**Kick-off: oil mist collector for machine-tool groups**

Our customers run groups of machine tools on neat cutting oil, and the mist ends up in the hall. They need one floor-standing collector cabinet per group. It draws the mist off, gives the oil back and blows clean air. We plan 60 a year.

**Air**
- At least 6,000 m³/h with every filter due for change. The customer's ducts take 600 Pa at that flow.
- At least 90% of 0.3 µm droplets removed.
- Raw air arrives from the left, along the rear, in a 500 mm duct with twelve M10 bolts on a 551 mm circle.
- Clean air leaves to the left into a 500 x 280 mm duct.

**Oil**
- Up to 20 l/h, drained while the machine runs and returned unattended through a 15 mm tube against 1.5 bar.
- If the return fails, the cabinet holds four hours' oil.

**Size and handling**
- At most 1.9 m wide, 2.4 m deep and 4.5 m high with doors shut, all fittings included.
- It enters through a doorway 2.0 m wide and 2.5 m high. No single lift may exceed 1,000 kg.
- Floors may be 15 mm out of level across the cabinet.

**Service**
- One fitter changes all filters from outside and reaches in no more than 650 mm to take hold of any of them.

**Power and safety**
- 400 V, three phases, 50 Hz, fused at 50 A gG.
- Guard distances to ISO 13857. Opening any filter door stops the machine, and nothing restarts without a deliberate start.

Processes and suppliers are open.

The designer's answer:

**What the air demands**

I size the air path for 7,000 m³/h (1.94 m³/s), to keep something over the 6,000 asked. At 7,000 the ducts take 600 x (7/6)² = 820 Pa. My estimates for the rest are 200 Pa for a coarse stage, 1,800 for a wet fibre stage, 500 for final filters and 390 for the casing. The sum is about 3,700 Pa, so this is a high-pressure fan on a box under strong suction. Against a shut inlet I expect 4.7 kPa, and walls and doors must bear that.

**Stacking the stages**

Air enters low at the rear, strikes a baffle, and rises through mesh pads, fibre cartridges and final filters to a fan on the roof. The fan comes last, so its wheel runs in clean air and leaks in the cabinet go inward.

A fan beside the cabinet would be easier to service. But the scroll is about 1,130 wide, and next to a 1,400 cabinet that makes 2,530 against the 1,900 allowed. The roof has the room.

One welded cabinet would be 3,200 high before the fan goes on, too tall for the doorway, and the complete machine weighs about 1,500 kg. I split it into three welded modules, 1,178, 1,365 and 647 high. The upper two stand on sponge gaskets, with 5 mm spacers round the bolts to set the squeeze. Tapered guide pins lead each module onto the one below.

**Enough fibre in a 1.4 m square**

Coalescing felt should see no more than about 0.2 m/s. A flat bed across the cabinet has 1.9 m² and would see 0.9 m/s even at 6,000 m³/h. Standing cartridges fold the area up. With an inner felt diameter of 188 and 1,043 of free height, each gives 0.616 m². Twelve would run at 0.23 m/s at 6,000; sixteen run at 0.20 m/s at 7,000. They stand four by four.

Each holds two 20 mm glass felts between cages, with a drainage sleeve outside, all potted in polyurethane. Air flows outward, and the oil runs down the sleeve.

Two pads of knitted stainless wire take the large drops first. Their openings of 510 x 800 give 2.4 m/s. Four bought E11 cassettes, 508 x 610, finish the job.

**Reaching the back row**

From a front door alone, the last cartridge row would be 1,150 away. A second, identical door in the rear wall brings every row within 550. The manifold lies below that door, so a grating on top of it, 954 above the floor, is the fitter's step. One can fall nearly a metre from there, so before release it needs guard rails and safe steps up. The door sweeps over the grating, from which its upper levers are worked, so how the rails make way for it without trapping the fitter has to be worked out, within the 2.4 m of depth.

An M16 spindle presses each cartridge onto its sponge ring, 8 mm squeezed to 5.3. Four spindles at 450 N bend each 40 x 60 x 3 cross beam with 279 N m, about 50 N/mm² at the drilled section.

The final filters stand two deep, so screws at the rear pair would be out of reach. Three shafts with eccentrics, turned by spanner at the door, clamp all four. A coupler lets the front cassette draw the rear one out. The mesh pads slide out over a door that folds down.

**Getting oil out of a vacuum**

The cartridge floor is at lower pressure than the sump, so an open drain would suck air up. A dip pipe ends 45 mm under the pump's stop level. Its leg of 1.0 m balances 870 x 9.81 x 1.0 = 8.5 kPa, more than the fan can draw. A second dip pipe drains the gutter of the mesh deck.

The tank is an open well in the sump floor, under the same suction, so the sump itself needs no trap. Between the floats it holds 0.494 x 0.300 x 0.050 m = 7.4 l. A gear pump of 10 l/min clears that in 45 s, about every 22 minutes at 20 l/h.

**Fan, cone and soft mounts**

A 524 wheel in S355, keyed directly to an 11 kW motor at 2,930 rpm, has a tip speed of 80 m/s. Air power is 1.94 x 3,700 = 7.2 kW, so the fan needs 65% efficiency to stay within the motor. A two-blade damper throttles it while filters are clean.

Six rubber mounts sag about 1.2 mm, which puts the unit near 14 Hz, well under the wheel's 49 Hz. Soft mounts let the wheel wander, and its gap to the inlet cone is only 4 mm. Three shouldered posts therefore limit the motor plate to 1.5 mm sideways. The cone's flange has wide holes, so it can be centred under those posts.

**Sheet metal for sixty a year**

Walls, decks and flanges are S235, laser cut, folded where needed, welded and powder coated. This asks for flat blanks, simple folds and tabs that locate. Side walls are 3 mm; in the cartridge module, angles cut the free height to about 450.

Round shapes such as the inlet cone, cartridge seats and caps are spun over simple formers. Ribs, beams and door frames are sawn stock. Pins and bosses are turned. Threads are plugged before coating.

I buy the motor, pump, cassettes, wire mesh, hinges, levers, door seals, floats, gauges and switchgear.

**Building it up**

1. Fit out the base: jacks, pump, floats, pads and mesh door.
2. Set on the cartridge module and bolt it from inside its empty chamber. Fit the clamp beams.
3. Set on the top module and bolt it from the same chamber. Load the cartridges.
4. Screw in the posts, centre the cone, and lower motor and wheel as one unit.
5. Fit the damper, final filters and controls, then hang the upright doors.

**Check against the brief**

- **Airflow:** to be tested. At 6,000 m³/h with cartridges at 2,000 Pa and final filters at 600, the sum is 600 + 150 + 2,000 + 600 + 290 = 3,640 Pa. That leaves little reserve, so the pressure that the wheel gives at this flow has to be worked out before release.
- **Droplets:** the E11 class gives 95% in the cassette. The fitted seals are to be tested, through two plugged ports on the clean side.
- **Ducts:** met. 500 round with twelve holes on 551, and 500 x 280.
- **Oil return:** met. The pump gives 10 l/min, or 600 l/h where 20 are asked, into a 15 mm tube, and its relief valve opens only at 3 bar, against the 1.5 of the line.
- **Four hours' oil:** met. Above the start level, well and sump take over 120 l before oil reaches the inlet; 80 are needed.
- **Size:** met so far, at about 1.63 wide, 2.11 deep and 4.06 m high, where 1.9, 2.4 and 4.5 are allowed; the rails and steps are still to be counted in.
- **Doorway:** met. The widest module is about 1.5 m, and so is the tallest, with its ribs and guide pins; the doorway is 2.0 by 2.5.
- **Lift:** the heaviest module is estimated at 580 kg, to be weighed.
- **Floor:** met, with 18 mm of jack travel for 15. The front right jack is inside and must be set before the base goes down.
- **Reach:** met, at 550 mm of the 650. The upper doors need a platform ladder.
- **One fitter:** missed. An oil-soaked cartridge has to be lifted out at that reach. With some 10 kg of oil on top of its steel and felt I expect it to be too heavy for outstretched arms, so before release it needs a lifting aid from seat to floor, whose room under the clamp beams has to be worked out, and then a trial with a soaked cartridge. The two rear rows also wait for a safe place to stand. The model still lacks this lifting aid, as well as the guard rails and steps for the rear grating.
- **Supply:** 21.3 A running. The start, estimated at 100 A for 9 s, is to be tested on the fuses.
- **Guards:** met. Slots of 20 lie 130 mm from the wheel at the inlet and over 300 at the outlet; 120 is required.
- **Door stop and restart:** a sensor at each door's free edge acts through a safety relay with manual reset, and only the start button arms the motors. To be tested. The fan has no brake and coasts, so the guards matter.

The large doors are a weak spot. With the inlet shut, the long stiles reach about 200 and the cross members between them about 220 of 235 N/mm², if skins and seal are not counted. The 4.7 kPa is my estimate, and 5.0 would bring the cross members to yield. That is too close, so before release stiles and cross members need tube walls of 3 mm instead of 2, which would bring them to about 150 and 175; the model still has 2. Then the first machine is to be run with its inlet shut, to measure the suction and see whether the doors spring back.

design.py (build123d, millimetres) builds the pieces and their assembly, and ends with product, the parts list, where each made piece names the folder of its shop programs. Its other words: bodies: what moves as one, the first standing still; joins: how the copies of a body hold; joints: a tree, each at 0 in the pose drawn; stops: copies that meet at the end of a range; loops: pins that close a linkage; couples: gears, screws, belts and cables; springs: their two ends; order: each copy with the way it comes from, and how far; show: about six seconds of the product at work; yearly: how many are made in a year; spec: the ratings, loads, sizes and flows of such a product; drives: what moves each axis; tools: tool points with their payload; harnesses: wires and cables with their ends, holds and runs, cut to length; fills: oil, gas, sand, potting or vacuum in a vessel, not drawn. Part 1 of 7:

FILE: design.py
"""Floor-standing oil mist collector, 7,000 m3/h: mesh pads, 16 fibre cartridges, 4 final filters, roof fan."""

from math import asin, atan2, ceil, cos, degrees, floor, hypot, radians, sin, sqrt, tan

from build123d import *


RIGHT, LEFT, BACK, FRONT, UP, DOWN = (1, 0, 0), (-1, 0, 0), (0, 1, 0), (0, -1, 0), (0, 0, 1), (0, 0, -1)
SIDES = (-1, 1)
STANDING = (Align.CENTER, Align.CENTER, Align.MIN)
HANGING = (Align.CENTER, Align.CENTER, Align.MAX)

# Standard sizes
G1_8, G1_2, G1, M18_FINE = 9.73, 20.96, 33.25, 18
G1_2_STUD = 14  # the length of a stud end G1/2, ISO 1179
PITCH = {4: 0.7, 5: 0.8, 6: 1, 8: 1.25, 10: 1.5, 12: 1.75, 16: 2, M18_FINE: 1, G1_8: 0.907, G1_2: 1.814, G1: 2.309}
TAP_DRILL = {4: 3.3, 5: 4.2, 6: 5, 8: 6.8, 10: 8.5, 12: 10.2, 16: 14, M18_FINE: 17, G1_8: 8.8, G1_2: 19.15, G1: 31}
CLEARANCE = {4: 4.5, 5: 5.5, 6: 6.6, 8: 9, 10: 11, 12: 14, 16: 18}
HEX_FLATS = {6: 10, 8: 13, 10: 16, 12: 18, 16: 24}
HEX_HEAD = {6: 4, 8: 5.3, 10: 6.4, 12: 7.5, 16: 10}
NUT_HEIGHT, LOCK_NUT_HEIGHT = {6: 5.2, 10: 8.4}, {6: 6, 8: 8}
WELD_NUT = {10: (17, 8), 16: (24, 13)}  # across flats, height
PILOT = {10: 12.5, 16: 18.8}  # the hole that centres a weld nut
WASHER = {8: (8.4, 16, 1.6), 10: (10.5, 20, 2), 12: (13, 24, 2.5)}  # bore, outside, thickness
LARGE_WASHER = {8: (8.4, 24, 2)}
LOCK_WASHER = {6: (6.4, 11, 0.7), 12: (13, 25.4, 3.4)}
PRESS, CENTRING = 0.04, 0.04  # interference of pressed spigots, and play of those that centre
KNURL, CLINCH_HEAD_D, CLINCH_HEAD_H = 0.08, 9.4, 1.3  # self-clinching stud M6
CLINCH_NUT_D, CLINCH_NUT_H, CLINCH_HOLE, CLINCH_SHANK = 7.9, 2, 5.4, 0.9  # self-clinching nut M4
WELD_PLAY = 0.2  # of a spigot or tab in the hole that places it for welding
TUBE_CORNER = 1.5  # outside radius of box tube, in walls

# Cabinet; walls, decks and doors bear the 4.7 kPa that the fan draws against a shut inlet
WIDTH, WALL, LIGHT_SHEET, RETURN = 1400, 3, 2, 40
HALF = WIDTH / 2
INNER = HALF - WALL
BASE_H, MIDDLE_H, TOP_H, SEAM = 1178, 1365, 647, 5
MIDDLE_Z = BASE_H + SEAM
TOP_Z = MIDDLE_Z + MIDDLE_H + SEAM
ROOF_Z = TOP_Z + TOP_H
ROOF_T = 5
FLANGE_W, FLANGE_T, MODULE_GASKET_T, MODULE_BOLT, MODULE_HOLE = 50, 6, 8, 10, 12  # inner flanges
MODULE_SPACER_D = 22
FLANGE_LINE = INNER - FLANGE_W / 2
FLANGE_BOLTS = (-570, -195, 195, 570)
SLING_NUT, SLING_Y = 16, 665  # for the eye bolts that lift the two lower modules
GUIDE_PIN_D, GUIDE_PIN_L, GUIDE_PIN_TAPER, GUIDE_PIN_TIP = 11, 30, 16, 4  # two at each joint lead a module onto the one below
WALL_ANGLE, WALL_ANGLE_T, WALL_ANGLE_L, WALL_ANGLE_Z = 40, 4, 1300, (1640, 2090)  # welded on their toes
RIB_H, RIB_T, RIB_L = 80, 6, 1280  # under the decks
ROOF_RIB_H, ROOF_RIB_T, ROOF_RIB_Y = 60, 8, 350
CROSS_RIB_H, CROSS_RIB_T, CROSS_RIB_L = 50, 6, INNER - RIB_T / 2  # under the seals between the front and the rear final filters
FLOOR_WINDOWS = [(0, 355, 1140, 430), *((s * 420, -235, 300, 670) for s in SIDES)]  # x, y, width, length; beside pump and tank

# Feet: three reach out through the left and the rear wall, each with a jack bolt and a hole for a floor anchor
# The jack of the fourth, front right, is set before the base is put down, and the others are levelled to it
FOOT_W, FOOT_T, FOOT_BEVEL, FOOT_HEEL = 120, 16, 45, 25
JACK_SCREW, JACK_L, JACK_INSET, ANCHOR = 16, 45, 40, 12
TOE_START, TOE_W, TOE_L, TOE_CORNER = 150, 110, 72, 15  # from the base's inside corner along the wall, and outward
TOE_JACK, TOE_ANCHOR, TOE_MIDDLE = (178, -33), (235, -50), INNER - TOE_START - TOE_W / 2

# Doors: height and height of the middle
# A second cartridge door in the rear wall serves the two rear rows, so that no cartridge is more than 550 from a door
DOOR_W, DOOR_OPEN, DOOR_GAP = 1330, 46, 15
MESH_DOOR_H, MESH_DOOR_Z = 318, 955
CARTRIDGE_DOOR_H, CARTRIDGE_DOOR_Z = 1280, 1863
FILTER_DOOR_H, FILTER_DOOR_Z = 456, 2885
BORDER, DOOR_TUBE, DOOR_TUBE_WALL, DOOR_SPACER = 45, 30, 2, 25
SKIN, RAIL_CAP_T = 1.5, 2
DOOR_T = SKIN + DOOR_TUBE
DOOR_LAP, OPENING_R, JAMB_HORN = 54, 36, 24
OPENING_W = DOOR_W - 2 * DOOR_LAP
FRONTS = {  # heights of a module's foot, sill, lintel and head
    module: (foot, z - h / 2 + DOOR_LAP, z + h / 2 - DOOR_LAP, foot + height) for module, foot, height, z, h in (
        ("Base", 0, BASE_H, MESH_DOOR_Z, MESH_DOOR_H), ("Middle", MIDDLE_Z, MIDDLE_H, CARTRIDGE_DOOR_Z, CARTRIDGE_DOOR_H),
        ("Top", TOP_Z, TOP_H, FILTER_DOOR_Z, FILTER_DOOR_H))}
DOOR_SPACER_Y, VENT_D = 2 * ((0,), (-300, 0, 300)), 4
SEAL_W, SEAL_H = 18, 21  # a shut door squeezes the sponge by 29 %
LEVER_X = (DOOR_W - BORDER) / 2
LEVER_D, LEVER_HOLE = 12, CLEARANCE[12]
BUSH_HOLE, CLIP_ROOM_D, BOSS_RECESS = 25, 21, 3
LEVER_COLLAR_D, LEVER_COLLAR_T, LEVER_GRIP, LEVER_TURNS = 36, 3, 12, 9
LEVER_TRAVEL = LEVER_TURNS * PITCH[LEVER_D]
LEVER_HUB_D, LEVER_HUB_H = 22, 42
LEVER_ARM_D, LEVER_ARM_Z, LEVER_ARM_L, LEVER_RAKE = 12, 31, 92, 16
LEVER_CLIP_Z = -(LEVER_COLLAR_T + DOOR_T + LEVER_TRAVEL)
LEVER_SEAT_D, LEVER_SEAT_L, LEVER_THREAD = 10, 20, LEVER_GRIP + 0.8
CLIP_T, CLIP_GROOVE_W, CLIP_GROOVE_D = 1.1, 1.15, 9
BOSS_D, BOSS_L = 30, 29
BOSS_SPIGOT, BOSS_TAPPED, BOSS_DRILLED = BUSH_HOLE, 19, 25
HINGE_D, HINGE_PIN_D, HINGE_L = 24, 14, 50
HINGE_WASHER_T, HINGE_LUG_W, HINGE_LUG_T, HINGE_FOOT_D = 2, 30, 10, 20
HINGE_PIN_L, HINGE_BORE, HINGE_DRILLED = 32, HINGE_PIN_D + 0.2, 37
HINGE_X, HINGE_Y = -(DOOR_W + HINGE_D) / 2, -HALF - HINGE_LUG_T - HINGE_FOOT_D / 2
HINGE_Z = [CARTRIDGE_DOOR_Z + s * 480 for s in SIDES] + [FILTER_DOOR_Z + s * 125 for s in SIDES]

# An upright door stops on an overhead stay, whose pin runs in a slot of its top rail
DOOR_SWING, DOOR_STAY_L, DOOR_STAY_W, DOOR_STAY_FROM_HINGE = 120, 540, 30, 330
RAIL_Y = -HALF - DOOR_GAP - SKIN - DOOR_TUBE / 2
DOOR_STAY_PIVOT = Vector(HINGE_X + DOOR_STAY_FROM_HINGE, RAIL_Y)
STAY_BRACKET_W, STAY_BRACKET_RISE = 120, 19
SLIDE_PIN_D, SLIDE_PIN_L, SLIDE_COLLAR_D, SLIDE_COLLAR_H = 12, 10, 20, 11
SLIDE_SLOT, SLOT_OVERRUN = SLIDE_PIN_D + 0.5, 10

# The mesh door folds down on two shoulder screws, and two slotted stays hold it level under the pads; points are (y, z)
PIVOT_D, PIVOT_THREAD, PIVOT_THREAD_L, PIVOT_SHOULDER = 10, 8, 13, 10
PIVOT_HOLE = PIVOT_D + 0.3
LUG_W, LUG_T, LUG_TAB_W, LINK_T = 24, 4, 14, 5
FLAP_X, FLAP_OUT, FLAP_DROP, FLAP_SWING = 654, 48, 28, 90  # the lower levers' arms clear the wall when the door is down
FLAP_AXIS = Vector(-HALF - FLAP_OUT, MESH_DOOR_Z - MESH_DOOR_H / 2 - FLAP_DROP)
STAY_LUG_L, STAY_EYE_Z, STAY_PIN = 34, 890, Vector(-480, 985)
STAY_EYE = Vector(STAY_LUG_L - HALF - DOOR_GAP, STAY_EYE_Z)
STAY_SHUT = STAY_PIN - STAY_EYE
STAY_OPEN = STAY_PIN - FLAP_AXIS - (STAY_EYE - FLAP_AXIS).rotate(Axis.Z, FLAP_SWING)
SPRING_EYE, SPRING_ANCHOR = Vector(STAY_EYE.X, MESH_DOOR_Z), Vector(-520, 1110)  # two extension springs balance the door's weight
SPRING_WIRE, SPRING_D, SPRING_COILS, SPRING_FREE = 2.2, 24, 72, 205
SPRING_POST_D, SPRING_POST_L, SPRING_GROOVE_D, SPRING_GROOVE_W = 12, 28, 8, 3
SPRING_L = round((SPRING_ANCHOR - SPRING_EYE).length + SPRING_GROOVE_D + SPRING_WIRE, 1)  # from hook to hook, with the door shut

# Covers and fittings on the base
COVER_BOLT, COVER_CORNER = 8, 4
PORT_CORNER, BACKING_T, BACKING_W = 10, 8, 30
INSPECTION_W, INSPECTION_H, INSPECTION_T, INSPECTION_Z = 806, 398, 4, 569
PORT_W, PORT_H = 730, 326  # behind the inspection cover, and the same in the rear wall
INSPECTION_BOLTS = [(a * x, b * y) for a in SIDES for b in SIDES for x, y in ((57, 182), (170, 182), (283, 182), (384, 182), (384, 119), (384, 56))]
GASKET_T, GASKET_GAP = 3, 2.5
PUMP_COVER_W, PUMP_COVER_H, PUMP_COVER_Z = 610, 285, 154
PUMP_PORT_W, PUMP_PORT_H = 540, 216  # a second port and cover in the rear wall lead to the cable glands
PUMP_COVER_BOLT_X, PUMP_COVER_BOLT_Y = 286, 122
PUMP_COVER_BOLTS = [(a * PUMP_COVER_BOLT_X, b * PUMP_COVER_BOLT_Y) for a in SIDES for b in SIDES]
RINSE_X, RINSE_Z, TAG_W, TAG_H = 456, 715, 32, 15
SOCKET_D, SOCKET_COLLAR_D, SOCKET_COLLAR, SOCKET_SPIGOT = 30, 42, 8, 24  # long enough for a stud end from each side
SMALL_SOCKET_HOLE, SMALL_SOCKET_L = 16, 12

# Inlet manifold
DUCT_D, DUCT_Y, DUCT_Z, DUCT_L = 500, 1000, 647, 1392
DUCT_R = DUCT_D / 2 + LIGHT_SHEET
DUCT_FLANGE_D, DUCT_FLANGE_T, DUCT_CIRCLE = 590, 6, 551
DUCT_BOLTS, DUCT_BOLT, DUCT_HOLE, BLANK_T, BLANK_STUD_L = 12, 10, 11.5, 4, 20
NECK_LOW, NECK_HIGH, CHEEK_R, CHEEK_BEVEL = DUCT_Z - DUCT_R, INSPECTION_Z + PORT_H / 2, DUCT_R + 25, 160
TREAD_W, TREAD_L, TREAD_H, TREAD_BAR, TREAD_BAYS = 800, 550, 30, 2, (4, 16)  # the fitter stands on it at the rear door
BAFFLE_W, BAFFLE_H, BAFFLE_LIP, BAFFLE_Y = 900, 370, 50, 420

# Sump, tank and return pump; the tank is an open well in the sump's floor, under the same suction, and is cleaned through the inspection port
GUTTER_W, GUTTER_Z, SUMP_SLOPE = 530, 320, 5
TANK_W, TANK_L, TANK_Y, TANK_LIFT = 500, 300, -200, 60
TANK_FACE_Y, TANK_MIDDLE_Y, TANK_Z = TANK_Y - WALL, TANK_Y + TANK_L / 2, WALL + TANK_LIFT
TANK_TOP_Z, WELL_W, WELL_L = GUTTER_Z - WALL, 410, 286
PIPE_D, PIPE_WALL, PIPE_R = 33.7, 3.2, 70
PIPE_HOLE, PIPE_MOUTH = 34, 27
DOWNPIPE, DOWNPIPE_KNEE_Z, DOWNPIPE_FALL = (618, -300), 600, 15  # its hose is within an arm's reach of the mesh door
DIP, DIP_Z = ((TANK_W - PIPE_HOLE) / 2 - WALL, TANK_MIDDLE_Y), 120  # it ends under the oil; its leg of 1 m seals 8 kPa across pads and cartridges
DOWNPIPE_RUN = Vector(DIP) - Vector(DOWNPIPE)
HOSE_Z, HOSE_GAP, HOSE_GRIP = 1063, 130, 45
HOSE_D, HOSE_BORE, HOSE_L, HOSE_CLIP_W = 42, 32, HOSE_GAP + 2 * HOSE_GRIP, 12
TANK_DRAIN_Y, TANK_DRAIN_Z, DRAIN_SOCKET_D, DRAIN_SOCKET_L = TANK_MIDDLE_Y, TANK_Z + 30, 48, 30
DRAIN_VALVE_L, DRAIN_VALVE_BORE, BALL_D, BALL_Z, STEM_D, STEM_H, DRAIN_THREAD_L = 72, 25, 40, 32, 10, 34, 16
FLOATS, SIGHT_GLASS = ((-190, 165), (-110, 215)), (150, 190)  # x, z of the stop and the start level, and of the glass
FLOAT_NOSE, STRAINER_D, STRAINER_L = 25, 43, 85
PUMP_PAD_W, PUMP_PAD_L, PUMP_PAD_T, PUMP_STAND_W, PUMP_AXIS = 200, 130, 10, 100, 63
PUMP_Y, PUMP_HEAD, PUMP_FOOT_Y, PUMP_FOOT_T = -360, 70, -170, 6
PUMP_MOTOR_D, PUMP_MOTOR_L, PUMP_FINS, PUMP_COWL_D, PUMP_COWL_L = 104, 165, 24, 120, 50
PUMP_FOOT_W, PUMP_FOOT_L, PUMP_BOX_L, PUMP_BOX_TOP, PUMP_LEAD_Z = 170, 100, 80, 95, 80
PUMP_Z = TANK_Z + PUMP_PAD_T + PUMP_AXIS
PUMP_BOLT, PUMP_BOLTS = 6, [(a * 75, b * 40) for a in SIDES for b in SIDES]
TANK_PORTS = ((0, PUMP_Z), *FLOATS, SIGHT_GLASS)
DELIVERY_Y, DELIVERY_L = PUMP_Y - PUMP_HEAD / 2, 700
OIL_TUBE_D, OIL_TUBE_WALL, FITTING_L = 15, 1.5, 28
VALVE_L, UNION_L, TUBE_GRIP = 70, 50, 20
OIL_BORE = OIL_TUBE_D - 2 * OIL_TUBE_WALL
SUCTION_D, SUCTION_BORE = 24, 16  # a hose takes up what the welded tank and pump pad are out of line
TAIL_D, TAIL_L, TAIL_HEX, TAIL_GRIP = 16.5, 36, 10, 24
SUCTION_L = TANK_FACE_Y - SOCKET_COLLAR - PUMP_Y - 2 * (TAIL_L - TAIL_GRIP)

# Mesh stage
MESH_DECK_Z = FRONTS["Base"][1]
DECK_GUTTER_W, DECK_GUTTER_H = 40, 55  # folded along the deck's front edge, it takes what runs off before the sill does
GUTTER_PIPE_D, GUTTER_PIPE_WALL, GUTTER_PIPE_HOLE = 26.9, 2.6, 27.2
GUTTER_PIPE, GUTTER_DIP = (-480, 18 - INNER), (-DIP[0], DIP[1])  # it too ends under the oil, so that no air passes round the pads
GUTTER_RUN = Vector(GUTTER_DIP) - Vector(GUTTER_PIPE)
DOWNPIPE_PATH, GUTTER_PIPE_PATH = (
    [(0, 0, top), (0, 0, DOWNPIPE_KNEE_Z), (reach, 0, DOWNPIPE_KNEE_Z - reach * tan(radians(DOWNPIPE_FALL))), (reach, 0, DIP_Z)]
    for top, reach in ((HOSE_Z - HOSE_GAP / 2, DOWNPIPE_RUN.length), (MESH_DECK_Z - DECK_GUTTER_H, GUTTER_RUN.length)))
PAD_W, PAD_L, PAD_H, PAD_T = 560, 850, 100, 1.5
PAD_X, PAD_Y, PAD_RIM, PAD_TRAVEL = 290, -225, 25, 920
MESH_LAYERS, MESH_CRIMPS, MESH_T = 6, 14, 4
GRID_BAR, GRID_ACROSS, GRID_ALONG = 8, 3, 4
GRID_PITCH_X, GRID_PITCH_Y = (PAD_W - 2 * PAD_RIM + GRID_BAR) / GRID_ACROSS, (PAD_L - 2 * PAD_RIM + GRID_BAR) / GRID_ALONG
POST_D, POST_SCREW, POST_TAPPED, POST_DRILLED = 10, 5, 12, 17
POSTS = [(a * GRID_PITCH_X / 2, b * GRID_PITCH_Y) for a in SIDES for b in SIDES]
GUIDE_PLAY, GUIDE_LIP, PAD_STOP = 2, 20, 25
GUIDE_X, GUIDE_H = PAD_W / 2 + GUIDE_PLAY, PAD_H + 2 * PAD_T + GUIDE_PLAY / 2
FLARE_W, FLARE_L, FLARE_ANGLE, INNER_FLARE_ANGLE = 24, 18, 25, 14  # at the guides' mouths
STAY_X = PAD_X + GUIDE_X + LIGHT_SHEET + LUG_T
HANDLE_W, HANDLE_H, HANDLE_D, HANDLE_R = 120, 36, 8, 16

# Rinse line, with a nozzle under each half of a pad
RINSE_D, RINSE_WALL, RINSE_R, RINSE_TAIL = 26.9, 2.6, 80, 70
HANGER_W, HANGER_TOP_W, NOZZLE_L = 12, 100, 16
RINSE_ROWS = (PAD_Y + 200, PAD_Y - 200)
RINSE_START = Vector(RINSE_X, SOCKET_SPIGOT - HALF, RINSE_Z)
RINSE_PATH = [Vector(x, y, RINSE_Z) - RINSE_START for x, y in (
    (RINSE_X, RINSE_START.Y), (RINSE_X, RINSE_ROWS[0]), (-RINSE_X, RINSE_ROWS[0]), (-RINSE_X, RINSE_ROWS[1]), (PAD_X + RINSE_TAIL, RINSE_ROWS[1]))]
NOZZLES = [Vector(s * PAD_X, y, RINSE_Z + RINSE_D / 2) - RINSE_START for y in RINSE_ROWS for s in SIDES]

# Cartridge stage
CARTRIDGE_D, CARTRIDGE_H, CARTRIDGE_LIFT = 290, 1070, 45  # lifted off its seat, it passes 18 over the sill and 25 under the raised thrust pads
CARTRIDGE_Z, CARTRIDGE_PITCH, ROW_PITCH = 1258, 324, 300
COLUMNS = [k * CARTRIDGE_PITCH for k in (-1.5, 1.5, -0.5, 0.5)]  # in the order of loading
ROWS = [k * ROW_PITCH for k in (1.5, 0.5, -0.5, -1.5)]
SEATS = [(x, y) for y in ROWS for x in COLUMNS]
CAP_T, CAP_H = 2, 16
TROUGH_T, TROUGH_R, LIP_D, CAP_HOLE = 1, 3, 178, 166  # the bottom cap and its lip are a trough for the resin
GRIP_W, GRIP_H, GRIP_X = 120, 48, 80  # one each side of the spindle
GRIP_D, GRIP_WALL, GRIP_R = 16, 2, 24
SLEEVE_T, CAGE_T, FELT_T, POTTING_T, POTTING_H, POTTING_RIM = 6, 1, 20, 4, 12, 2
CAGE_ROWS, CAGE_HOOP, INNER_WINDOWS, OUTER_WINDOWS = 3, 20, 16, 24
CAGE_ARC, STAVE_ARC = 359.5, 6  # the seam keeps a gap for its weld
CAGE_FEET, FOOT_ARC = 4, 10  # on them the inner cage holds the felt off the caps while the resin sets
SLEEVE_R = CARTRIDGE_D / 2 - CAP_T - POTTING_RIM
BED_R = SLEEVE_R - SLEEVE_T - CAGE_T
BED_Z, BED_H = CARTRIDGE_Z + TROUGH_T + POTTING_T, CARTRIDGE_H - TROUGH_T - CAP_T - 2 * POTTING_T
HOOP_PITCH = (BED_H - CAGE_HOOP) / CAGE_ROWS
PLATE_T, SEAT_D, SEAT_T, SEAT_CORNER, SEAT_HOLE = 4, 226, 2, 4, 214
SEAT_NECK_D, SEAT_NECK_H, SEAT_GUIDE_H, SEAT_TAPER, SEAT_MOUTH = 174, 10, 24, 7, 144
SEAT_SEAL_D, SEAT_SEAL_BORE, SPONGE_T, SPONGE_GAP = 214, 184, 8, 5.3
SEAT_Z = CARTRIDGE_Z - SPONGE_GAP
BEAM_W, BEAM_H, BEAM_WALL, BEAM_L = 40, 60, 3, 1290
BEAM_BEVEL, BEAM_Z, BEAM_BOLT, BEAM_BOLT_X = 45, 2476, 8, 634
LEDGE_W, LEDGE_H, LEDGE_T, LEDGE_L = 75, 50, 8, 1000
TOMMY_D, TOMMY_HOLE, TOMMY_L, TOMMY_Z = 12, 12.2, 260, 72
THRUST_PAD_D, THRUST_PAD_H, THRUST_PAD_BORE, THRUST_PAD_ROOM = 60, 18, 12.2, 12
CIRCLIP_D, CIRCLIP_T, CIRCLIP_GROOVE_D, CIRCLIP_GROOVE_W, CIRCLIP_Z = 15.5, 1, 11.5, 1.1, THRUST_PAD_ROOM - 0.2  # DIN 471
SPINDLE_Z = CARTRIDGE_Z + CARTRIDGE_H
SPINDLE_D, SPINDLE_L, SPINDLE_BOSS, SPINDLE_TIP = 16, 241, 86, 6
SPINDLE_BAR, SPINDLE_SPIGOT, SPINDLE_THREAD, SPINDLE_HOLE = 20, 12, 110, 21
STOP_NUT_Z, STOP_NUT_H = BEAM_Z + BEAM_H + WELD_NUT[SPINDLE_D][1], SPINDLE_D / 2  # two nuts, locked once the first cartridge is in, set the seal's squeeze
SPINDLE_TRAVEL = BEAM_Z - SPINDLE_Z - TOMMY_Z - TOMMY_D / 2

# Final filter stage
FILTER_DECK_Z, FILTER_DECK_T = FRONTS["Top"][1], 4
FILTER_W, FILTER_L, FILTER_H = 508, 610, 250
FILTER_RIM, FILTER_X, FILTER_FRONT = 20, 295, -668
FILTER_FRAME_T, FILTER_FLANGE_W, FILTER_FLANGE_H = 2, 25, 30
PACK_H, PLEATS, PLEAT_T, FILTER_SEAL_W = 230, 24, 2, 15
PACK_W, PACK_L = FILTER_W - 2 * FILTER_FRAME_T, FILTER_L - 2 * FILTER_FRAME_T
FILTER_Z = FILTER_DECK_Z + SPONGE_GAP
FILTER_FLANGE_Z = FILTER_Z + FILTER_FLANGE_H
FILTER_RAIL_H, FILTER_RAIL_PLAY, FILTER_RAIL_MOUTH, FILTER_RAIL_FLARE = 34, 1.5, 20, 20
FILTER_RAIL_X = FILTER_W / 2 + FILTER_FLANGE_W + FILTER_RAIL_PLAY
COUPLER_W, COUPLER_H, COUPLER_L = 40, 18, 200
FILTERS = [(s * FILTER_X, FILTER_FRONT + k * FILTER_L) for k in (1.5, 0.5) for s in SIDES]
FILTER_STOP_Y, FILTER_STOP_L, FILTER_STOP_H, FILTER_STOP_T = FILTER_FRONT + 2 * FILTER_L, 1200, 46, 8
CAM_D, CAM_L, CAM_THROW, CAM_INSET, CAM_END_PLAY = 30, 20, 3, 50, 1
CAM_PAST, CAM_SHAFT_D, CAM_OFFSET = 5, 16, 20
CAM_SHAFT_L, CAM_BORE, CAM_BEARING, CAM_HEAD_FLATS = 1260, CAM_SHAFT_D + 0.1, CAM_SHAFT_D + 0.3, 24
PRESSURE_BAR_W, PRESSURE_BAR_T, PRESSURE_NOSE, PRESSURE_RAMP, PRESSURE_PLAY = 70, 6, 35, 10, 1
CAM_Z, SIDE_CAM_X = FILTER_FLANGE_Z + CAM_D / 2 + CAM_THROW, FILTER_X + FILTER_W / 2 + CAM_OFFSET
CAM_AXES = [(-SIDE_CAM_X, CAM_Z), (0, CAM_Z + PRESSURE_BAR_T), (SIDE_CAM_X, CAM_Z)]  # x, z; the middle shaft clamps both rows, through a bar
CAM_Y = [FILTER_FRONT + row * FILTER_L + y for row in (0, 1) for y in (CAM_INSET, FILTER_L - CAM_INSET)]
CAM_BRACKET_T, CAM_BRACKET_W, CAM_BRACKET_H, CAM_BRACKET_GAP = 6, 58, 108, 3
CLAMP_PLATE_W, CAM_POST_W = 2 * (FILTER_X - CAM_BRACKET_GAP) - FILTER_W, 2 * (FILTER_X - FILTER_RAIL_X - LIGHT_SHEET)
CAM_POST_H, CAM_NOTCH_H, CAM_TAB_W = 78, 41, 16
CAM_TAB_X = CAM_BRACKET_GAP + CAM_BRACKET_W - CAM_OFFSET - CAM_TAB_W
CAM_HEAD_L, CAM_PIN_L, PIN_BORE = 16, 24, 3
CAM_BRACKET_Y = (FILTER_FRONT - 3, FILTER_FRONT + FILTER_L, FILTER_STOP_Y - 3)
CAM_HEAD_Y = CAM_BRACKET_Y[0] - (CAM_BRACKET_T + CAM_HEAD_L) / 2 - CAM_END_PLAY
PIN_D, DOG_HUB_D, DOG_ROOM_D, DOG_W, DOG_T, DOG_REACH = 5, 24, 27, 10, 10, 15
DOG_Y = FILTER_STOP_Y + CAM_END_PLAY + DOG_T / 2
DOG_DIP = degrees(asin((CAM_Z - FILTER_DECK_Z - FILTER_STOP_H - DOG_W / 2) / DOG_REACH))
TEST_PORTS = [(y, 3170) for y in (70, 180)]  # y, z of the plugged ports for sampling the clean air

# Fan casing: the scroll is a tongue, a front and a rear arc with short flats between them
SCROLL_H, SCROLL_COVER_T, SCROLL_FLAT = 410, 4, 10
SCROLL_TOP_Z = ROOF_Z + SCROLL_H + SCROLL_COVER_T
SCROLL_X, SCROLL_Y, SCROLL_R, REAR_R = 47, 50, 515, 590
TONGUE_R, TONGUE_ARC = 220, 105
REAR_X, REAR_Y = SCROLL_X + SCROLL_R - REAR_R, SCROLL_Y + SCROLL_FLAT
MOUTH_X, MOUTH_FRONT, MOUTH_BACK = -565, SCROLL_Y + SCROLL_FLAT / 2, REAR_Y + REAR_R
OUTLET_W, OUTLET_H, OUTLET_L, OUTLET_FLANGE_T = 500, 280, 206, 6
OUTLET_Y, OUTLET_Z = (MOUTH_FRONT + MOUTH_BACK) / 2, ROOF_Z + SCROLL_H / 2
OUTLET_BOLT, OUTLET_BOLT_X, OUTLET_BOLT_Y = 10, 273, 170
GUARD_SLOT, GUARD_BAR, GUARD_RIM = 20, 3, 6  # guards at inlet and outlet, 120 or more from the wheel as ISO 13857 asks
GUSSET_REACH, GUSSET_H, GUSSET_T, GUSSET_BEVEL = 870, 232, 8, 100
GUSSET_ANGLES = {"left": 225, "right": 315, "rear": 45}
SLING_CENTRE, SLING_CIRCLE, SLING_START = (-8, 78), 1076, 55  # three eye bolts lift the top module, round its centre of mass and above it
SLING_BOSS_D, SLING_BOSS_L, SLING_SPIGOT, SLING_TAPPED, SLING_DRILLED = 36, 42, 30, 28, 37
BELL_D, BELL_DROP, CONE_MOUTH, CONE_LIP_R = 376, 16, 320, 26  # the cone's bell mouth hangs under the roof
CONE_Z = ROOF_Z - ROOF_T - BELL_DROP
ROOF_HOLE, CONE_T, CONE_H, CONE_TAPER_H, CONE_THROAT = 386, 2, 265, 220, 292
CONE_BOLTS, CONE_BOLT, CONE_CIRCLE, CONE_FLANGE_D, CONE_SEAM, GUARD_Z = 6, 6, 430, 470, 1.3, 120
CONE_HOLE, CONE_WASHER_D, CONE_WASHER_T = 13, 22, 2  # wide holes in its flange let the cone shift 3.5, to be centred under the restraint posts

# Outlet damper: two linked blades set the airflow, so that clean filters don't overload the motor
DAMPER_X, DAMPER_PITCH, DAMPER_GAP, DAMPER_SWING = MOUTH_X - WALL - OUTLET_L / 2, OUTLET_H / 2, 2, 90
DAMPER_SHAFT_D, DAMPER_FLAT, DAMPER_FLAT_L = 16, 6, OUTLET_W - DAMPER_GAP
DAMPER_SCREW, DAMPER_SCREWS = 5, (-190, 0, 190)
DAMPER_BUSH_D, DAMPER_BUSH_FLANGE_D, DAMPER_BUSH_FLANGE, DAMPER_BUSH_BARB = 19, 26, 2, 0.4
DAMPER_WALL, DAMPER_STAND, DAMPER_TAIL = OUTLET_W / 2 + WALL, 12, 6
CRANK_R, CRANK_Z = 55, DAMPER_WALL + DAMPER_STAND
CRANK_PIN = Vector(CRANK_R, 0).rotate(Axis.Z, -DAMPER_SWING / 2)
QUADRANT_R, QUADRANT_BOLT, QUADRANT_SLOT, DAMPER_HANDLE_L = 45, 8, 8.4, 110
QUADRANT_BOSS_D, QUADRANT_SPIGOT = 22, 16

# Fan unit; the motor is an IEC 132 B5
MOTOR_PLATE_D, MOTOR_PLATE_T, WHEEL_HOLE = 650, 12, 534
MOUNTS, MOUNT_D, MOUNT_H, MOUNT_CIRCLE = 6, 30, 20, 615  # on them the unit swings at under 20 Hz, well below the wheel's 49
MOUNT_STUD, MOUNT_STUD_L, MOUNT_RING_T = 8, 23, 8
RESTRAINTS, RESTRAINT_D, RESTRAINT_FLATS = 3, 12, 19  # three posts stop the unit when the wheel's eye has gone 2.9 of its 4 to the cone
RESTRAINT_PLAY, RESTRAINT_UP, RESTRAINT_DOWN = 1.5, 0.5, 2.5  # sideways, and before the mounts sag 1.2 under the unit
RESTRAINT_STUD_L, RESTRAINT_RUN_OUT = 13, 2
RESTRAINT_SEAT, RESTRAINT_L, RESTRAINT_HOLE = MOUNT_H - RESTRAINT_DOWN, MOUNT_H + MOTOR_PLATE_T + RESTRAINT_UP, RESTRAINT_D + 2 * RESTRAINT_PLAY
COLLAR_H, FAN_SEAL_W, FAN_SEAL_H, FAN_SEAL_BORE = 15, 20, 27, WHEEL_HOLE + 2 * WALL
LIFTING_EYE, LIFTING_EYES, LIFTING_CIRCLE, LIFTING_START = 10, 3, 490, 30  # motor and wheel lift out together, on slings that pass the terminal box
MOTOR_Z = SCROLL_TOP_Z + MOUNT_H + MOTOR_PLATE_T
MOTOR_W, MOTOR_BULGE, MOTOR_CORNER, MOTOR_H, FIN_Z = 266, 24, 34, 414, 76
FIN_T, FIN_PITCH, FINS, COWL_Z = 8, 34, 5, 324
MOTOR_NECK_D, STATOR_D, CORNER_RIB, COWL_EDGE = 190, 208, 30, 10
COWL_SLOTS, COWL_SLOT_W, COWL_SLOT_L = 10, 8, 78
ROTOR_D, ROTOR_Z, ROTOR_L, JOURNAL_D, JOURNAL_L = 124, 110, 190, 40, 400
B5_D, B5_T, B5_SPIGOT_H, B5_HOLE = 300, 14, 4, 14.5
B5_CIRCLE, B5_SPIGOT, B5_BOLT = 265, 230, 12
B5_RECESS_D, B5_RECESS = B5_SPIGOT + CENTRING, B5_SPIGOT_H + 0.5
TERMINAL_BOX_W, TERMINAL_BOX_H, TERMINAL_BOX_Y, TERMINAL_BOX_Z = 200, 185, 250, 190
TERMINAL_LID_T, TERMINAL_LID_LAP, TERMINAL_SCREW_INSET = 24, 2, 14
TERMINAL_WALL, TERMINAL_ROOM, TERMINAL_BOARD_X, TERMINAL_BOARD = 10, 80, 20, (50, 82, 50)
MOTOR_ENTRY = Vector(TERMINAL_LID_LAP - TERMINAL_BOX_W / 2, 185, 160)  # M25 in the terminal box's left wall
MOTOR_LUG, MOTOR_LUG_D, MOTOR_LUG_T = (-150, 51, 234), 48, 12
SHAFT_D, SHAFT_L, SHAFT_TAPPED, SHAFT_TIGHT = 38, 80, 28, 0.018  # k6
KEY_W, KEY_H, KEY_L, KEY_SEAT, KEYWAY = 10, 8, 70, 5, 3.3
WHEEL_D, BACKPLATE_T, EYE_D, EYE_DEPTH = 524, 8, 300, 141
BLADES, BLADE_T, RIM_H, SHROUD_SLOPE, SHROUD_R = 10, 6, 84, 12, 18
BLADE_R, BLADE_CENTRE, BLADE_START, BLADE_ARC = 420, 280, -36.5, 22
HUB_D, HUB_GAP, HUB_SEAT, HUB_FLANGE_T = 70, 1, 65, 10  # the hub ends flush with the shaft and stands clear of its shoulder
RIVET_CIRCLE, RIVETS, HUB_WASHER_T, HUB_SEAL_D = 115, 8, 6, 90
HUB_FLANGE_D, HUB_WASHER_D, HUB_BOLT = 150, 74, 12
HUB_SCREWS, HUB_SCREW, HUB_SCREW_L, HUB_SCREW_CIRCLE, HUB_TAPPED, HUB_DRILLED = 4, 6, 16, 54, 13, 18
RIVET_HOLE, HUB_SEAL_T, HUB_SEAL_PRESS, LOCK_WASHER_T = 8.2, 7, 0.3, LOCK_WASHER[HUB_BOLT][2]
BACKPLATE_Z = MOTOR_Z - HUB_SEAT - BACKPLATE_T

# Controls on the left wall
BOX_W, BOX_H, BOX_DEPTH = 500, 700, 190
BOX_DOOR_DEPTH, BOX_T, BOX_Y, BOX_Z = 20, 1.5, 270, 1650
BOX_RAIL_W, BOX_RAIL_T, BOX_BOLT, BOX_INSET = 50, 10, 8, 20
BOX_HINGE_X, BOX_HINGE_Y, BOX_HINGE_DROP, BOX_HINGE_L = -BOX_W / 2 - 5, 280, 7, 30
PANEL_Z, PANEL_T, PANEL_BOLT, PANEL_HOLE = 20, 2, 6, 7  # ISO 273 coarse
PANEL_INSET, PANEL_RIM, PANEL_TAPPED = 50, 15, 14
BOX_FIXINGS, PANEL_FIXINGS = ([(a * (BOX_W / 2 - inset), b * (BOX_H / 2 - inset)) for b in SIDES for a in SIDES] for inset in (BOX_INSET, PANEL_INSET))
DIN_RAIL_Y, DIN_RAIL_X, DIN_RAIL_L, DIN_RAIL_H = (195, -15, -205), -32, 356, 7.5
DIN_FIXING, PAN_SCREW = 342, 4
DIN_FIXINGS = [(DIN_RAIL_X + s * DIN_FIXING / 2, y) for y in DIN_RAIL_Y for s in SIDES]
DEVICES = {  # rail, x, width, height, depth, terminals a side
    "Safety relay": (0, 105, 45, 90, 115, 8), "Controller": (0, 5, 108, 90, 60, 10), "Power supply": (0, -95, 70, 90, 100, 3), "Door monitor": (0, -155, 48, 90, 100, 8),
    "Fan breaker": (1, 105, 45, 97, 90, 3), "Fan trip contact": (1, 132, 9, 90, 70, 1), "Fan contactor": (1, 55, 45, 85, 100, 5), "Pump breaker": (1, 5, 45, 97, 90, 4),
    "Pump contactor": (1, -45, 45, 85, 95, 5), "Control breaker": (1, -95, 45, 97, 90, 2), "Soft starter": (1, -155, 45, 120, 125, 5),
    "Supply terminals": (2, 105, 36, 55, 50, 4), "Signal terminals": (2, 55, 60, 55, 50, 14),
    "Pump terminals": (2, 5, 32, 55, 50, 4), "Float terminals": (2, -45, 32, 55, 50, 4), "Earth bar": (2, -95, 48, 55, 50, 6), "Fan terminals": (2, -155, 40, 55, 50, 4)}
BREAKOUT_X = {name: x for name, (_, x, *_) in DEVICES.items()} | {"Fan trip contact": DEVICES["Fan breaker"][1]}  # where a device's wires leave the ducts
TERMINAL_PITCH = 8
WIRE_DUCT_W, WIRE_DUCT_H, WIRE_DUCT_L, WIRE_DUCT_Y = 40, 60, 333, (295, 95, -125)
SIDE_DUCT_X, SIDE_DUCT_L = 170, 630
WIRE_DUCT_T, WIRE_DUCT_BEAD, WIRE_DUCT_BREAK, WIRE_DUCT_GAP = 1.5, 0.5, 30, 3
WIRE_DUCT_X = SIDE_DUCT_X - (WIRE_DUCT_W + WIRE_DUCT_L) / 2 - WIRE_DUCT_GAP
EARTH, STUD_L, EARTH_STUD = 6, 16, (-198, -255)
RING_T, BOND_Y, BOND_PITCH = 2, -620, 110
BOX_STUD_UNDER, BOX_STUD_INSIDE, BOX_STUD_FLOOR, BOX_DOOR_STUD = (200, 55), (-120, 150), (-115, 140), (-200, 40)
BONDS = [("Base", BOND_Y, BASE_H - BOND_PITCH / 2), ("Middle", BOND_Y, BASE_H + BOND_PITCH / 2),  # module, y and z of the earth straps' studs
         ("Middle", BOND_Y, TOP_Z - BOND_PITCH / 2), ("Top", BOND_Y, TOP_Z + BOND_PITCH / 2), ("Middle", -40, 1220)]
OPERATOR_Z, OPERATOR_HOLE, BEZEL_D, STOP_DISC_D = 130, 22.5, 29, 70
BEZEL_H, OPERATOR_NECK_D, OPERATOR_NECK_L = 6, 22.2, 12
SWITCH_GRIP_L, SWITCH_GRIP_W, SWITCH_GRIP_H, PADLOCK_HOLE = 62, 14, 20, 8
OPERATORS = {  # y, head diameter, head height, and width, height and depth behind the wall
    "Main switch": (40, 48, 14, 55, 70, 65), "Emergency stop": (-75, 40, 34, 40, 40, 45), "Stop button": (-145, 22, 12, 40, 30, 45),
    "Start button": (-185, 22, 12, 40, 30, 45), "Reset button": (-225, 22, 12, 40, 30, 45), "Run lamp": (-265, 24, 14, 40, 30, 45), "Trip lamp": (-305, 24, 14, 40, 30, 45)}
SIDE_LID_L = 240  # the side duct stays open behind the operators, where their wires leave it
GLAND_Z, WALL_GLAND_Z, LARGE_GLAND = 55, 200, 25
SMALL_GLAND, GLAND_PITCH, GLAND_PLAY = 16, 1.5, 0.3
LARGE_GLAND_X = [DEVICES[name][1] for name in ("Supply terminals", "Fan terminals")]
GLAND_SPACING = 50
SMALL_GLAND_X = [DEVICES["Float terminals"][1] + GLAND_SPACING * k for k in (1, 0, -1)]
SIGNAL_GLAND_X = DEVICES["Signal terminals"][1]
SUPPLY_CABLE_D, POWER_CABLE_D, PUMP_CABLE_D, FLOAT_CABLE_D, SENSOR_CABLE_D, SIGNAL_CABLE_D, GAUGE_HOSE_D = 16.6, 13.4, 8, 5, 5.2, 9.6, 6
SENSOR_L, SENSOR_GAP, SENSOR_GLAND_Y, SENSOR_GLAND_DROP = 65, 5, -530, 60
SENSOR_X = {"Base": -580, "Middle": 520, "Top": 520}  # each at its door's free edge, which it lets go before the seal does
SENSOR_Z = {module: edge + (SEAL_W + DOOR_LAP) / 2 for module, (_, _, edge, _) in FRONTS.items()}  # in the lintel, behind the door's upper rail
REAR_GLAND = (-SENSOR_GLAND_Y, SENSOR_Z["Middle"] - SENSOR_GLAND_DROP)
DISTRIBUTOR_Y, DISTRIBUTOR_Z, DISTRIBUTOR_W, DISTRIBUTOR_L, DISTRIBUTOR_H = -470, 1650, 54, 174, 22
DISTRIBUTOR_FIXING, DISTRIBUTOR_FOOT, M12_SOCKET, M12_SOCKET_DEPTH, M12_INSERT = 158, 4, 12, 10, 8.2
DISTRIBUTOR_PORTS = [(s * 14, k * 34) for s in SIDES[::-1] for k in (-1.5, -0.5, 0.5, 1.5)]
DOOR_PORTS, GAUGE_PORTS, CAPPED_PORTS = (1, 3, 4, 8), (5, 7), (6, 2)  # of the capped ones, the first is for the machine tool and the second is spare
GAUGE_Y, GAUGE_Z, GAUGE_PITCH, GAUGE_D = -200, 1650, 160, 102
GAUGE_CIRCLE, GAUGE_STAND, GAUGE_BRACKET_W, GAUGE_BRACKET_T, GAUGE_PORT_Z = 116, 70, 150, 4, -30
GAUGE_DEPTH, GAUGE_RIM_D, GAUGE_RIM_T, GAUGE_BEZEL_H, DIAL_D, DIAL_Z = 45, 128, 3, 14, 92, 11
GAUGE_LEAD = (GAUGE_D / 2 - 1, 0, -14)
BASE_TAPS, MIDDLE_TAPS, TOP_TAPS = [(-380, 1050)], [(-40, 1400), (-360, 1900)], [(-40, 3050)]  # y, z of the pressure taps
BRIDGE_L, BRIDGE_SPAN = 84, 44
BRIDGE_W, BRIDGE_H, BRIDGE_T = 20, 16, 1.5

BOLTS = {  # hexagon bolts: thread, length
    "Module": (MODULE_BOLT, 30), "Jack": (JACK_SCREW, JACK_L), "Pump": (PUMP_BOLT, 16), "Inspection": (COVER_BOLT, 20), "Pump cover": (COVER_BOLT, 16),
    "Beam": (BEAM_BOLT, 16), "Cone": (CONE_BOLT, 10), "Quadrant": (QUADRANT_BOLT, 16), "Motor": (B5_BOLT, 30), "Hub": (HUB_BOLT, 30),
    "Box": (BOX_BOLT, 10), "Mounting plate": (PANEL_BOLT, 12)}


# Places

def at(origin, z=UP, x=None):
    """A place whose z axis points along z; on an upright face its y axis points up."""
    return Location(Plane(origin, x_dir=x or (RIGHT if z[2] else (-z[1], z[0], 0)), z_dir=z))


def circle_of(diameter, count, start=0):
    return [Rot(0, 0, start + 360 * k / count) * Pos(diameter / 2, 0) for k in range(count)]


def door_place(z, angle):
    """The middle of a door's sealing face, z outward."""
    return Pos(HINGE_X, HINGE_Y) * Rot(0, 0, -angle) * Pos(-HINGE_X, -HINGE_Y) * at((0, -HALF - DOOR_GAP, z), FRONT)


def lever_points(door_h):
    return [(a * LEVER_X, b * (door_h - BORDER) / 2) for b in SIDES for a in SIDES]


def slide_pin_x(angle):
    """Where the stay's pin stands along an upright door that is open by angle, from the door's middle."""
    pivot = Plane(door_place(0, angle)).to_local_coords(DOOR_STAY_PIVOT)
    return pivot.X + sqrt(DOOR_STAY_L**2 - (SKIN + DOOR_TUBE / 2 - pivot.Z) ** 2)


def neck_reach(z):
    """From the rear wall to the manifold at height z."""
    return round(DUCT_Y - HALF - sqrt(DUCT_R**2 - (z - DUCT_Z) ** 2), 1)


QUARTERS = [Rot(0, 0, 90 * k) for k in range(4)]
MODULE_BOLTS = [turn * Pos(FLANGE_LINE, y) for turn in QUARTERS for y in FLANGE_BOLTS]
GUIDE_PINS = [turn * Pos(FLANGE_LINE, 0) for turn in QUARTERS[1::2]]
SLING_BOSSES = [Pos(SLING_CENTRE) * place for place in circle_of(SLING_CIRCLE, 3, SLING_START)]
HUB_SCREW_SEATS = [place * at((0, 0, -SHAFT_L), DOWN) for place in circle_of(HUB_SCREW_CIRCLE, HUB_SCREWS, 180 / HUB_SCREWS)]
MOUNT_PLACES, RESTRAINT_PLACES = circle_of(MOUNT_CIRCLE, MOUNTS, 180 / MOUNTS), circle_of(MOUNT_CIRCLE, RESTRAINTS)
LIFTING_PLACES, CONE_PLACES = circle_of(LIFTING_CIRCLE, LIFTING_EYES, LIFTING_START), circle_of(CONE_CIRCLE, CONE_BOLTS, 180 / CONE_BOLTS)
SLOT_ENDS = (-round(slide_pin_x(0) + SLOT_OVERRUN), -round(slide_pin_x(DOOR_SWING) + (SLIDE_SLOT - SLIDE_PIN_D) / 2, 1))  # along a top rail, whose +x end is at the hinge


# Sketches and shapes that several pieces share

def folded(points, t, r):
    """The section of sheet t thick along a middle line, bent to the inside radius r."""
    line = [Vector(*p) for p in points]
    ways = [(b - a).normalized() for a, b in zip(line, line[1:])]
    normals = [Vector(-w.Y, w.X) for w in ways]
    mitres = [normals[0], *((a + b) / (1 + a.dot(b)) for a, b in zip(normals, normals[1:])), normals[-1]]
    faces = {s: [p + m * (s * t / 2) for p, m in zip(line, mitres)] for s in SIDES}
    with BuildSketch() as section:
        with BuildLine():
            Polyline(*faces[-1], *faces[1][::-1], close=True)
        make_face()
        for k in range(1, len(line) - 1):
            for s in SIDES:
                inside = s * ways[k - 1].cross(ways[k]).Z > 0
                fillet(section.vertices().sort_by_distance(faces[s][k])[0], r if inside else r + t)
    return section.sketch


def deck_outline():
    """The room between the four walls, stepped round the side panels' returns."""
    with BuildSketch() as outline:
        RectangleRounded(2 * INNER, 2 * (INNER - WALL), WALL)
        Rectangle(WIDTH - 2 * RETURN, 2 * INNER)
    return outline.sketch


def deck(t, holes=(), windows=()):
    """A level plate from wall to wall. Holes are (x, y, d), windows (x, y, width, length)."""
    with BuildPart() as part:
        with BuildSketch():
            add(deck_outline())
            for x, y, d in holes:
                with Locations((x, y)):
                    Circle(d / 2, mode=Mode.SUBTRACT)
            for x, y, w, length in windows:
                with Locations((x, y)):
                    RectangleRounded(w, length, PORT_CORNER, mode=Mode.SUBTRACT)
        extrude(amount=t)
    return part.part


def plate(w, h, t, holes=(), windows=(), corner=0):
    """A cut rectangle about its middle. Holes are (x, y, d), windows (x, y, width, height, radius)."""
    with BuildPart() as part:
        with BuildSketch() as blank:
            Rectangle(w, h)
            if corner:
                fillet(blank.vertices(), corner)
            for x, y, d in holes:
                with Locations((x, y)):
                    Circle(d / 2, mode=Mode.SUBTRACT)
            for x, y, width, height, radius in windows:
                with Locations((x, y)):
                    RectangleRounded(width, height, radius, mode=Mode.SUBTRACT)
        extrude(amount=t)
    return part.part

def ring(outside, bore, h, circle=0, count=0, hole=0):
    """A disc, ring or length of tube standing on z = 0, with a circle of holes that straddle the axes."""
    with BuildPart() as part:
        with BuildSketch():
            Circle(outside / 2)
            if bore:
                Circle(bore / 2, mode=Mode.SUBTRACT)
            if count:
                with PolarLocations(circle / 2, count, 180 / count):
                    Circle(hole / 2, mode=Mode.SUBTRACT)
        extrude(amount=h)
    return part.part


def turned(*profile):
    """A piece turned about z from its (radius, z) outline."""
    with BuildPart() as part:
        with BuildSketch(Plane.XZ):
            with BuildLine():
                Polyline(*profile, close=True)
            make_face()
        revolve(axis=Axis.Z)
    return part.part


def spun(points, t, r):
    with BuildPart() as part:
        revolve(Plane.XZ * folded(points, t, r), Axis.Z)
    return part.part


def box_tube(w, h, wall, length):
    """Rectangular tube along x, lying on z = 0."""
    with BuildPart() as part:
        with BuildSketch(Plane.YZ):
            with Locations((0, h / 2)):
                RectangleRounded(w, h, TUBE_CORNER * wall)
                RectangleRounded(w - 2 * wall, h - 2 * wall, (TUBE_CORNER - 1) * wall, mode=Mode.SUBTRACT)
        extrude(amount=length / 2, both=True)
    return part.part


def bent_rod(points, d, radius, bore=0):
    with BuildPart() as part:
        with BuildLine() as path:
            FilletPolyline(*points, radius=radius)
        with BuildSketch(Plane(points[0], z_dir=Vector(points[1]) - Vector(points[0]))):
            Circle(d / 2)
            if bore:
                Circle(bore / 2, mode=Mode.SUBTRACT)
        sweep(path=path.line)
    return part.part


def bow(w, h):
    """The middle line of a handle that stands on its two ends."""
    return [(-w / 2, 0, 0), (-w / 2, 0, h), (w / 2, 0, h), (w / 2, 0, 0)]


def half_frame(w, length, h, t):
    """One of two channels that butt to a frame of this outside size."""
    x, y = (w - t) / 2, (length - t) / 2
    with BuildPart() as part:
        extrude(folded([(-x, 0), (-x, -y), (x, -y), (x, 0)], t, t), h, dir=UP)
    return part.part


def grid(w, length, t, rim, corner, holes=()):
    """A rim with crossed bars, which carries a filter medium."""
    pitch_x, pitch_y = (w - 2 * rim + GRID_BAR) / GRID_ACROSS, (length - 2 * rim + GRID_BAR) / GRID_ALONG
    with BuildPart() as part:
        add(plate(w, length, t, holes, corner=corner))
        with BuildSketch(), GridLocations(pitch_x, pitch_y, GRID_ACROSS, GRID_ALONG):
            RectangleRounded(pitch_x - GRID_BAR, pitch_y - GRID_BAR, PORT_CORNER)
        extrude(amount=t, mode=Mode.SUBTRACT)
    return part.part


def arm(end, w=LUG_W):
    """A flat bar with round ends, from the origin to a point."""
    with BuildSketch() as outline:
        SlotCenterPoint(end / 2, end, w)
    return outline.sketch


def blind_thread(d, tapped, drilled):
    """What drill and tap take out under z = 0."""
    core = TAP_DRILL[d] / 2
    return turned((0, 0), (d / 2, 0), (d / 2, -tapped), (core, -tapped), (core, 0.6 * core - drilled), (0, -drilled))


def holes_at(points, d, rise=0):
    return [(x, y + rise, d) for x, y in points]


def hexagon(flats, h, z=0):
    """A hexagon from z upward with its corners chamfered at both ends."""
    corner = flats / sqrt(3)
    with BuildPart() as part:
        with BuildSketch(Plane.XY.offset(z)):
            RegularPolygon(corner, 6)
        extrude(amount=h)
        land, rim, drop = 0.48 * flats, corner + 0.1, 0.07 * flats
        add(turned((0, z), (land, z), (rim, z + drop), (rim, z + h - drop), (land, z + h), (0, z + h)), mode=Mode.INTERSECT)
    return part.part


# Cabinet walls

def wall_plate(low, high, holes=(), windows=()):
    """A flat wall between two heights. Holes and windows are given at their height above the floor."""
    middle = (low + high) / 2
    return plate(WIDTH, high - low, WALL, [(x, z - middle, d) for x, z, d in holes], [(x, z - middle, *size) for x, z, *size in windows])


def boss_holes(edge, side):
    """For the two lever bosses over (1) or under (-1) the edge of a door opening."""
    return [(s * LEVER_X, edge + side * (DOOR_LAP - BORDER / 2), BOSS_SPIGOT + WELD_PLAY) for s in SIDES]


def sill(module, holes=(), windows=()):
    foot, edge, _, _ = FRONTS[module]
    return wall_plate(foot, edge, [*boss_holes(edge, -1), *holes], windows)


def lintel(module):
    _, _, edge, top = FRONTS[module]
    return wall_plate(edge, top, [*boss_holes(edge, 1), (SENSOR_X[module], SENSOR_Z[module], M18_FINE)])


def jamb(module):
    """Stands between sill and lintel and rounds the opening's corners; x = 0 is the cabinet's edge."""
    _, low, high, _ = FRONTS[module]
    with BuildPart() as part:
        with BuildSketch():
            Rectangle(HALF - OPENING_W / 2 + JAMB_HORN, high - low, align=(Align.MIN, Align.CENTER))
            with Locations((HALF, 0)):
                RectangleRounded(OPENING_W, high - low, OPENING_R, mode=Mode.SUBTRACT)
        extrude(amount=WALL)
    return part.part


def side_panel(z0, h, holes=()):
    """A channel whose returns point along +x. Holes are (y, height above the floor, d)."""
    edge = INNER - WALL / 2
    with BuildPart() as part:
        extrude(folded([(RETURN, -edge), (WALL / 2, -edge), (WALL / 2, edge), (RETURN, edge)], WALL, WALL), h, dir=UP)
        for y, z, d in holes:
            with Locations(at((0, y, z - z0), LEFT)):
                Hole(d / 2, WALL)
    return part.part


def service_holes(module, taps):
    """For the door sensor's gland, the pressure taps and the bonding studs in a left wall."""
    gland = (SENSOR_GLAND_Y, SENSOR_Z[module] - SENSOR_GLAND_DROP, SMALL_GLAND + GLAND_PLAY)
    return [gland, *holes_at(taps, SMALL_SOCKET_HOLE), *((y, z, EARTH) for name, y, z in BONDS if name == module)]


PUMP_PORT = (0, PUMP_COVER_Z, PUMP_PORT_W, PUMP_PORT_H, PORT_CORNER)
PUMP_PORT_HOLES = holes_at(PUMP_COVER_BOLTS, CLEARANCE[COVER_BOLT], PUMP_COVER_Z)


def make_base_front():
    holes = [*holes_at(INSPECTION_BOLTS, CLEARANCE[COVER_BOLT], INSPECTION_Z), *PUMP_PORT_HOLES, (RINSE_X, RINSE_Z, SOCKET_D + WELD_PLAY)]
    with BuildPart() as part:
        add(sill("Base", holes, [(0, INSPECTION_Z, PORT_W, PORT_H, PORT_CORNER), PUMP_PORT]))
        with Locations(*((s * (FLAP_X - LUG_T / 2), FLAP_AXIS.Y - MESH_DECK_Z / 2) for s in SIDES)):  # slots for the flap lugs
            Box(LUG_T + WELD_PLAY, LUG_TAB_W + WELD_PLAY, WALL, align=STANDING, mode=Mode.SUBTRACT)
    return part.part


def make_base_jamb():
    return jamb("Base")


def make_base_lintel():
    return lintel("Base")


def toe_notch():
    """In the lower edge of a wall that stands along x."""
    return plate(TOE_W + WELD_PLAY, 2 * WALL, WALL + FOOT_T + WELD_PLAY / 2)
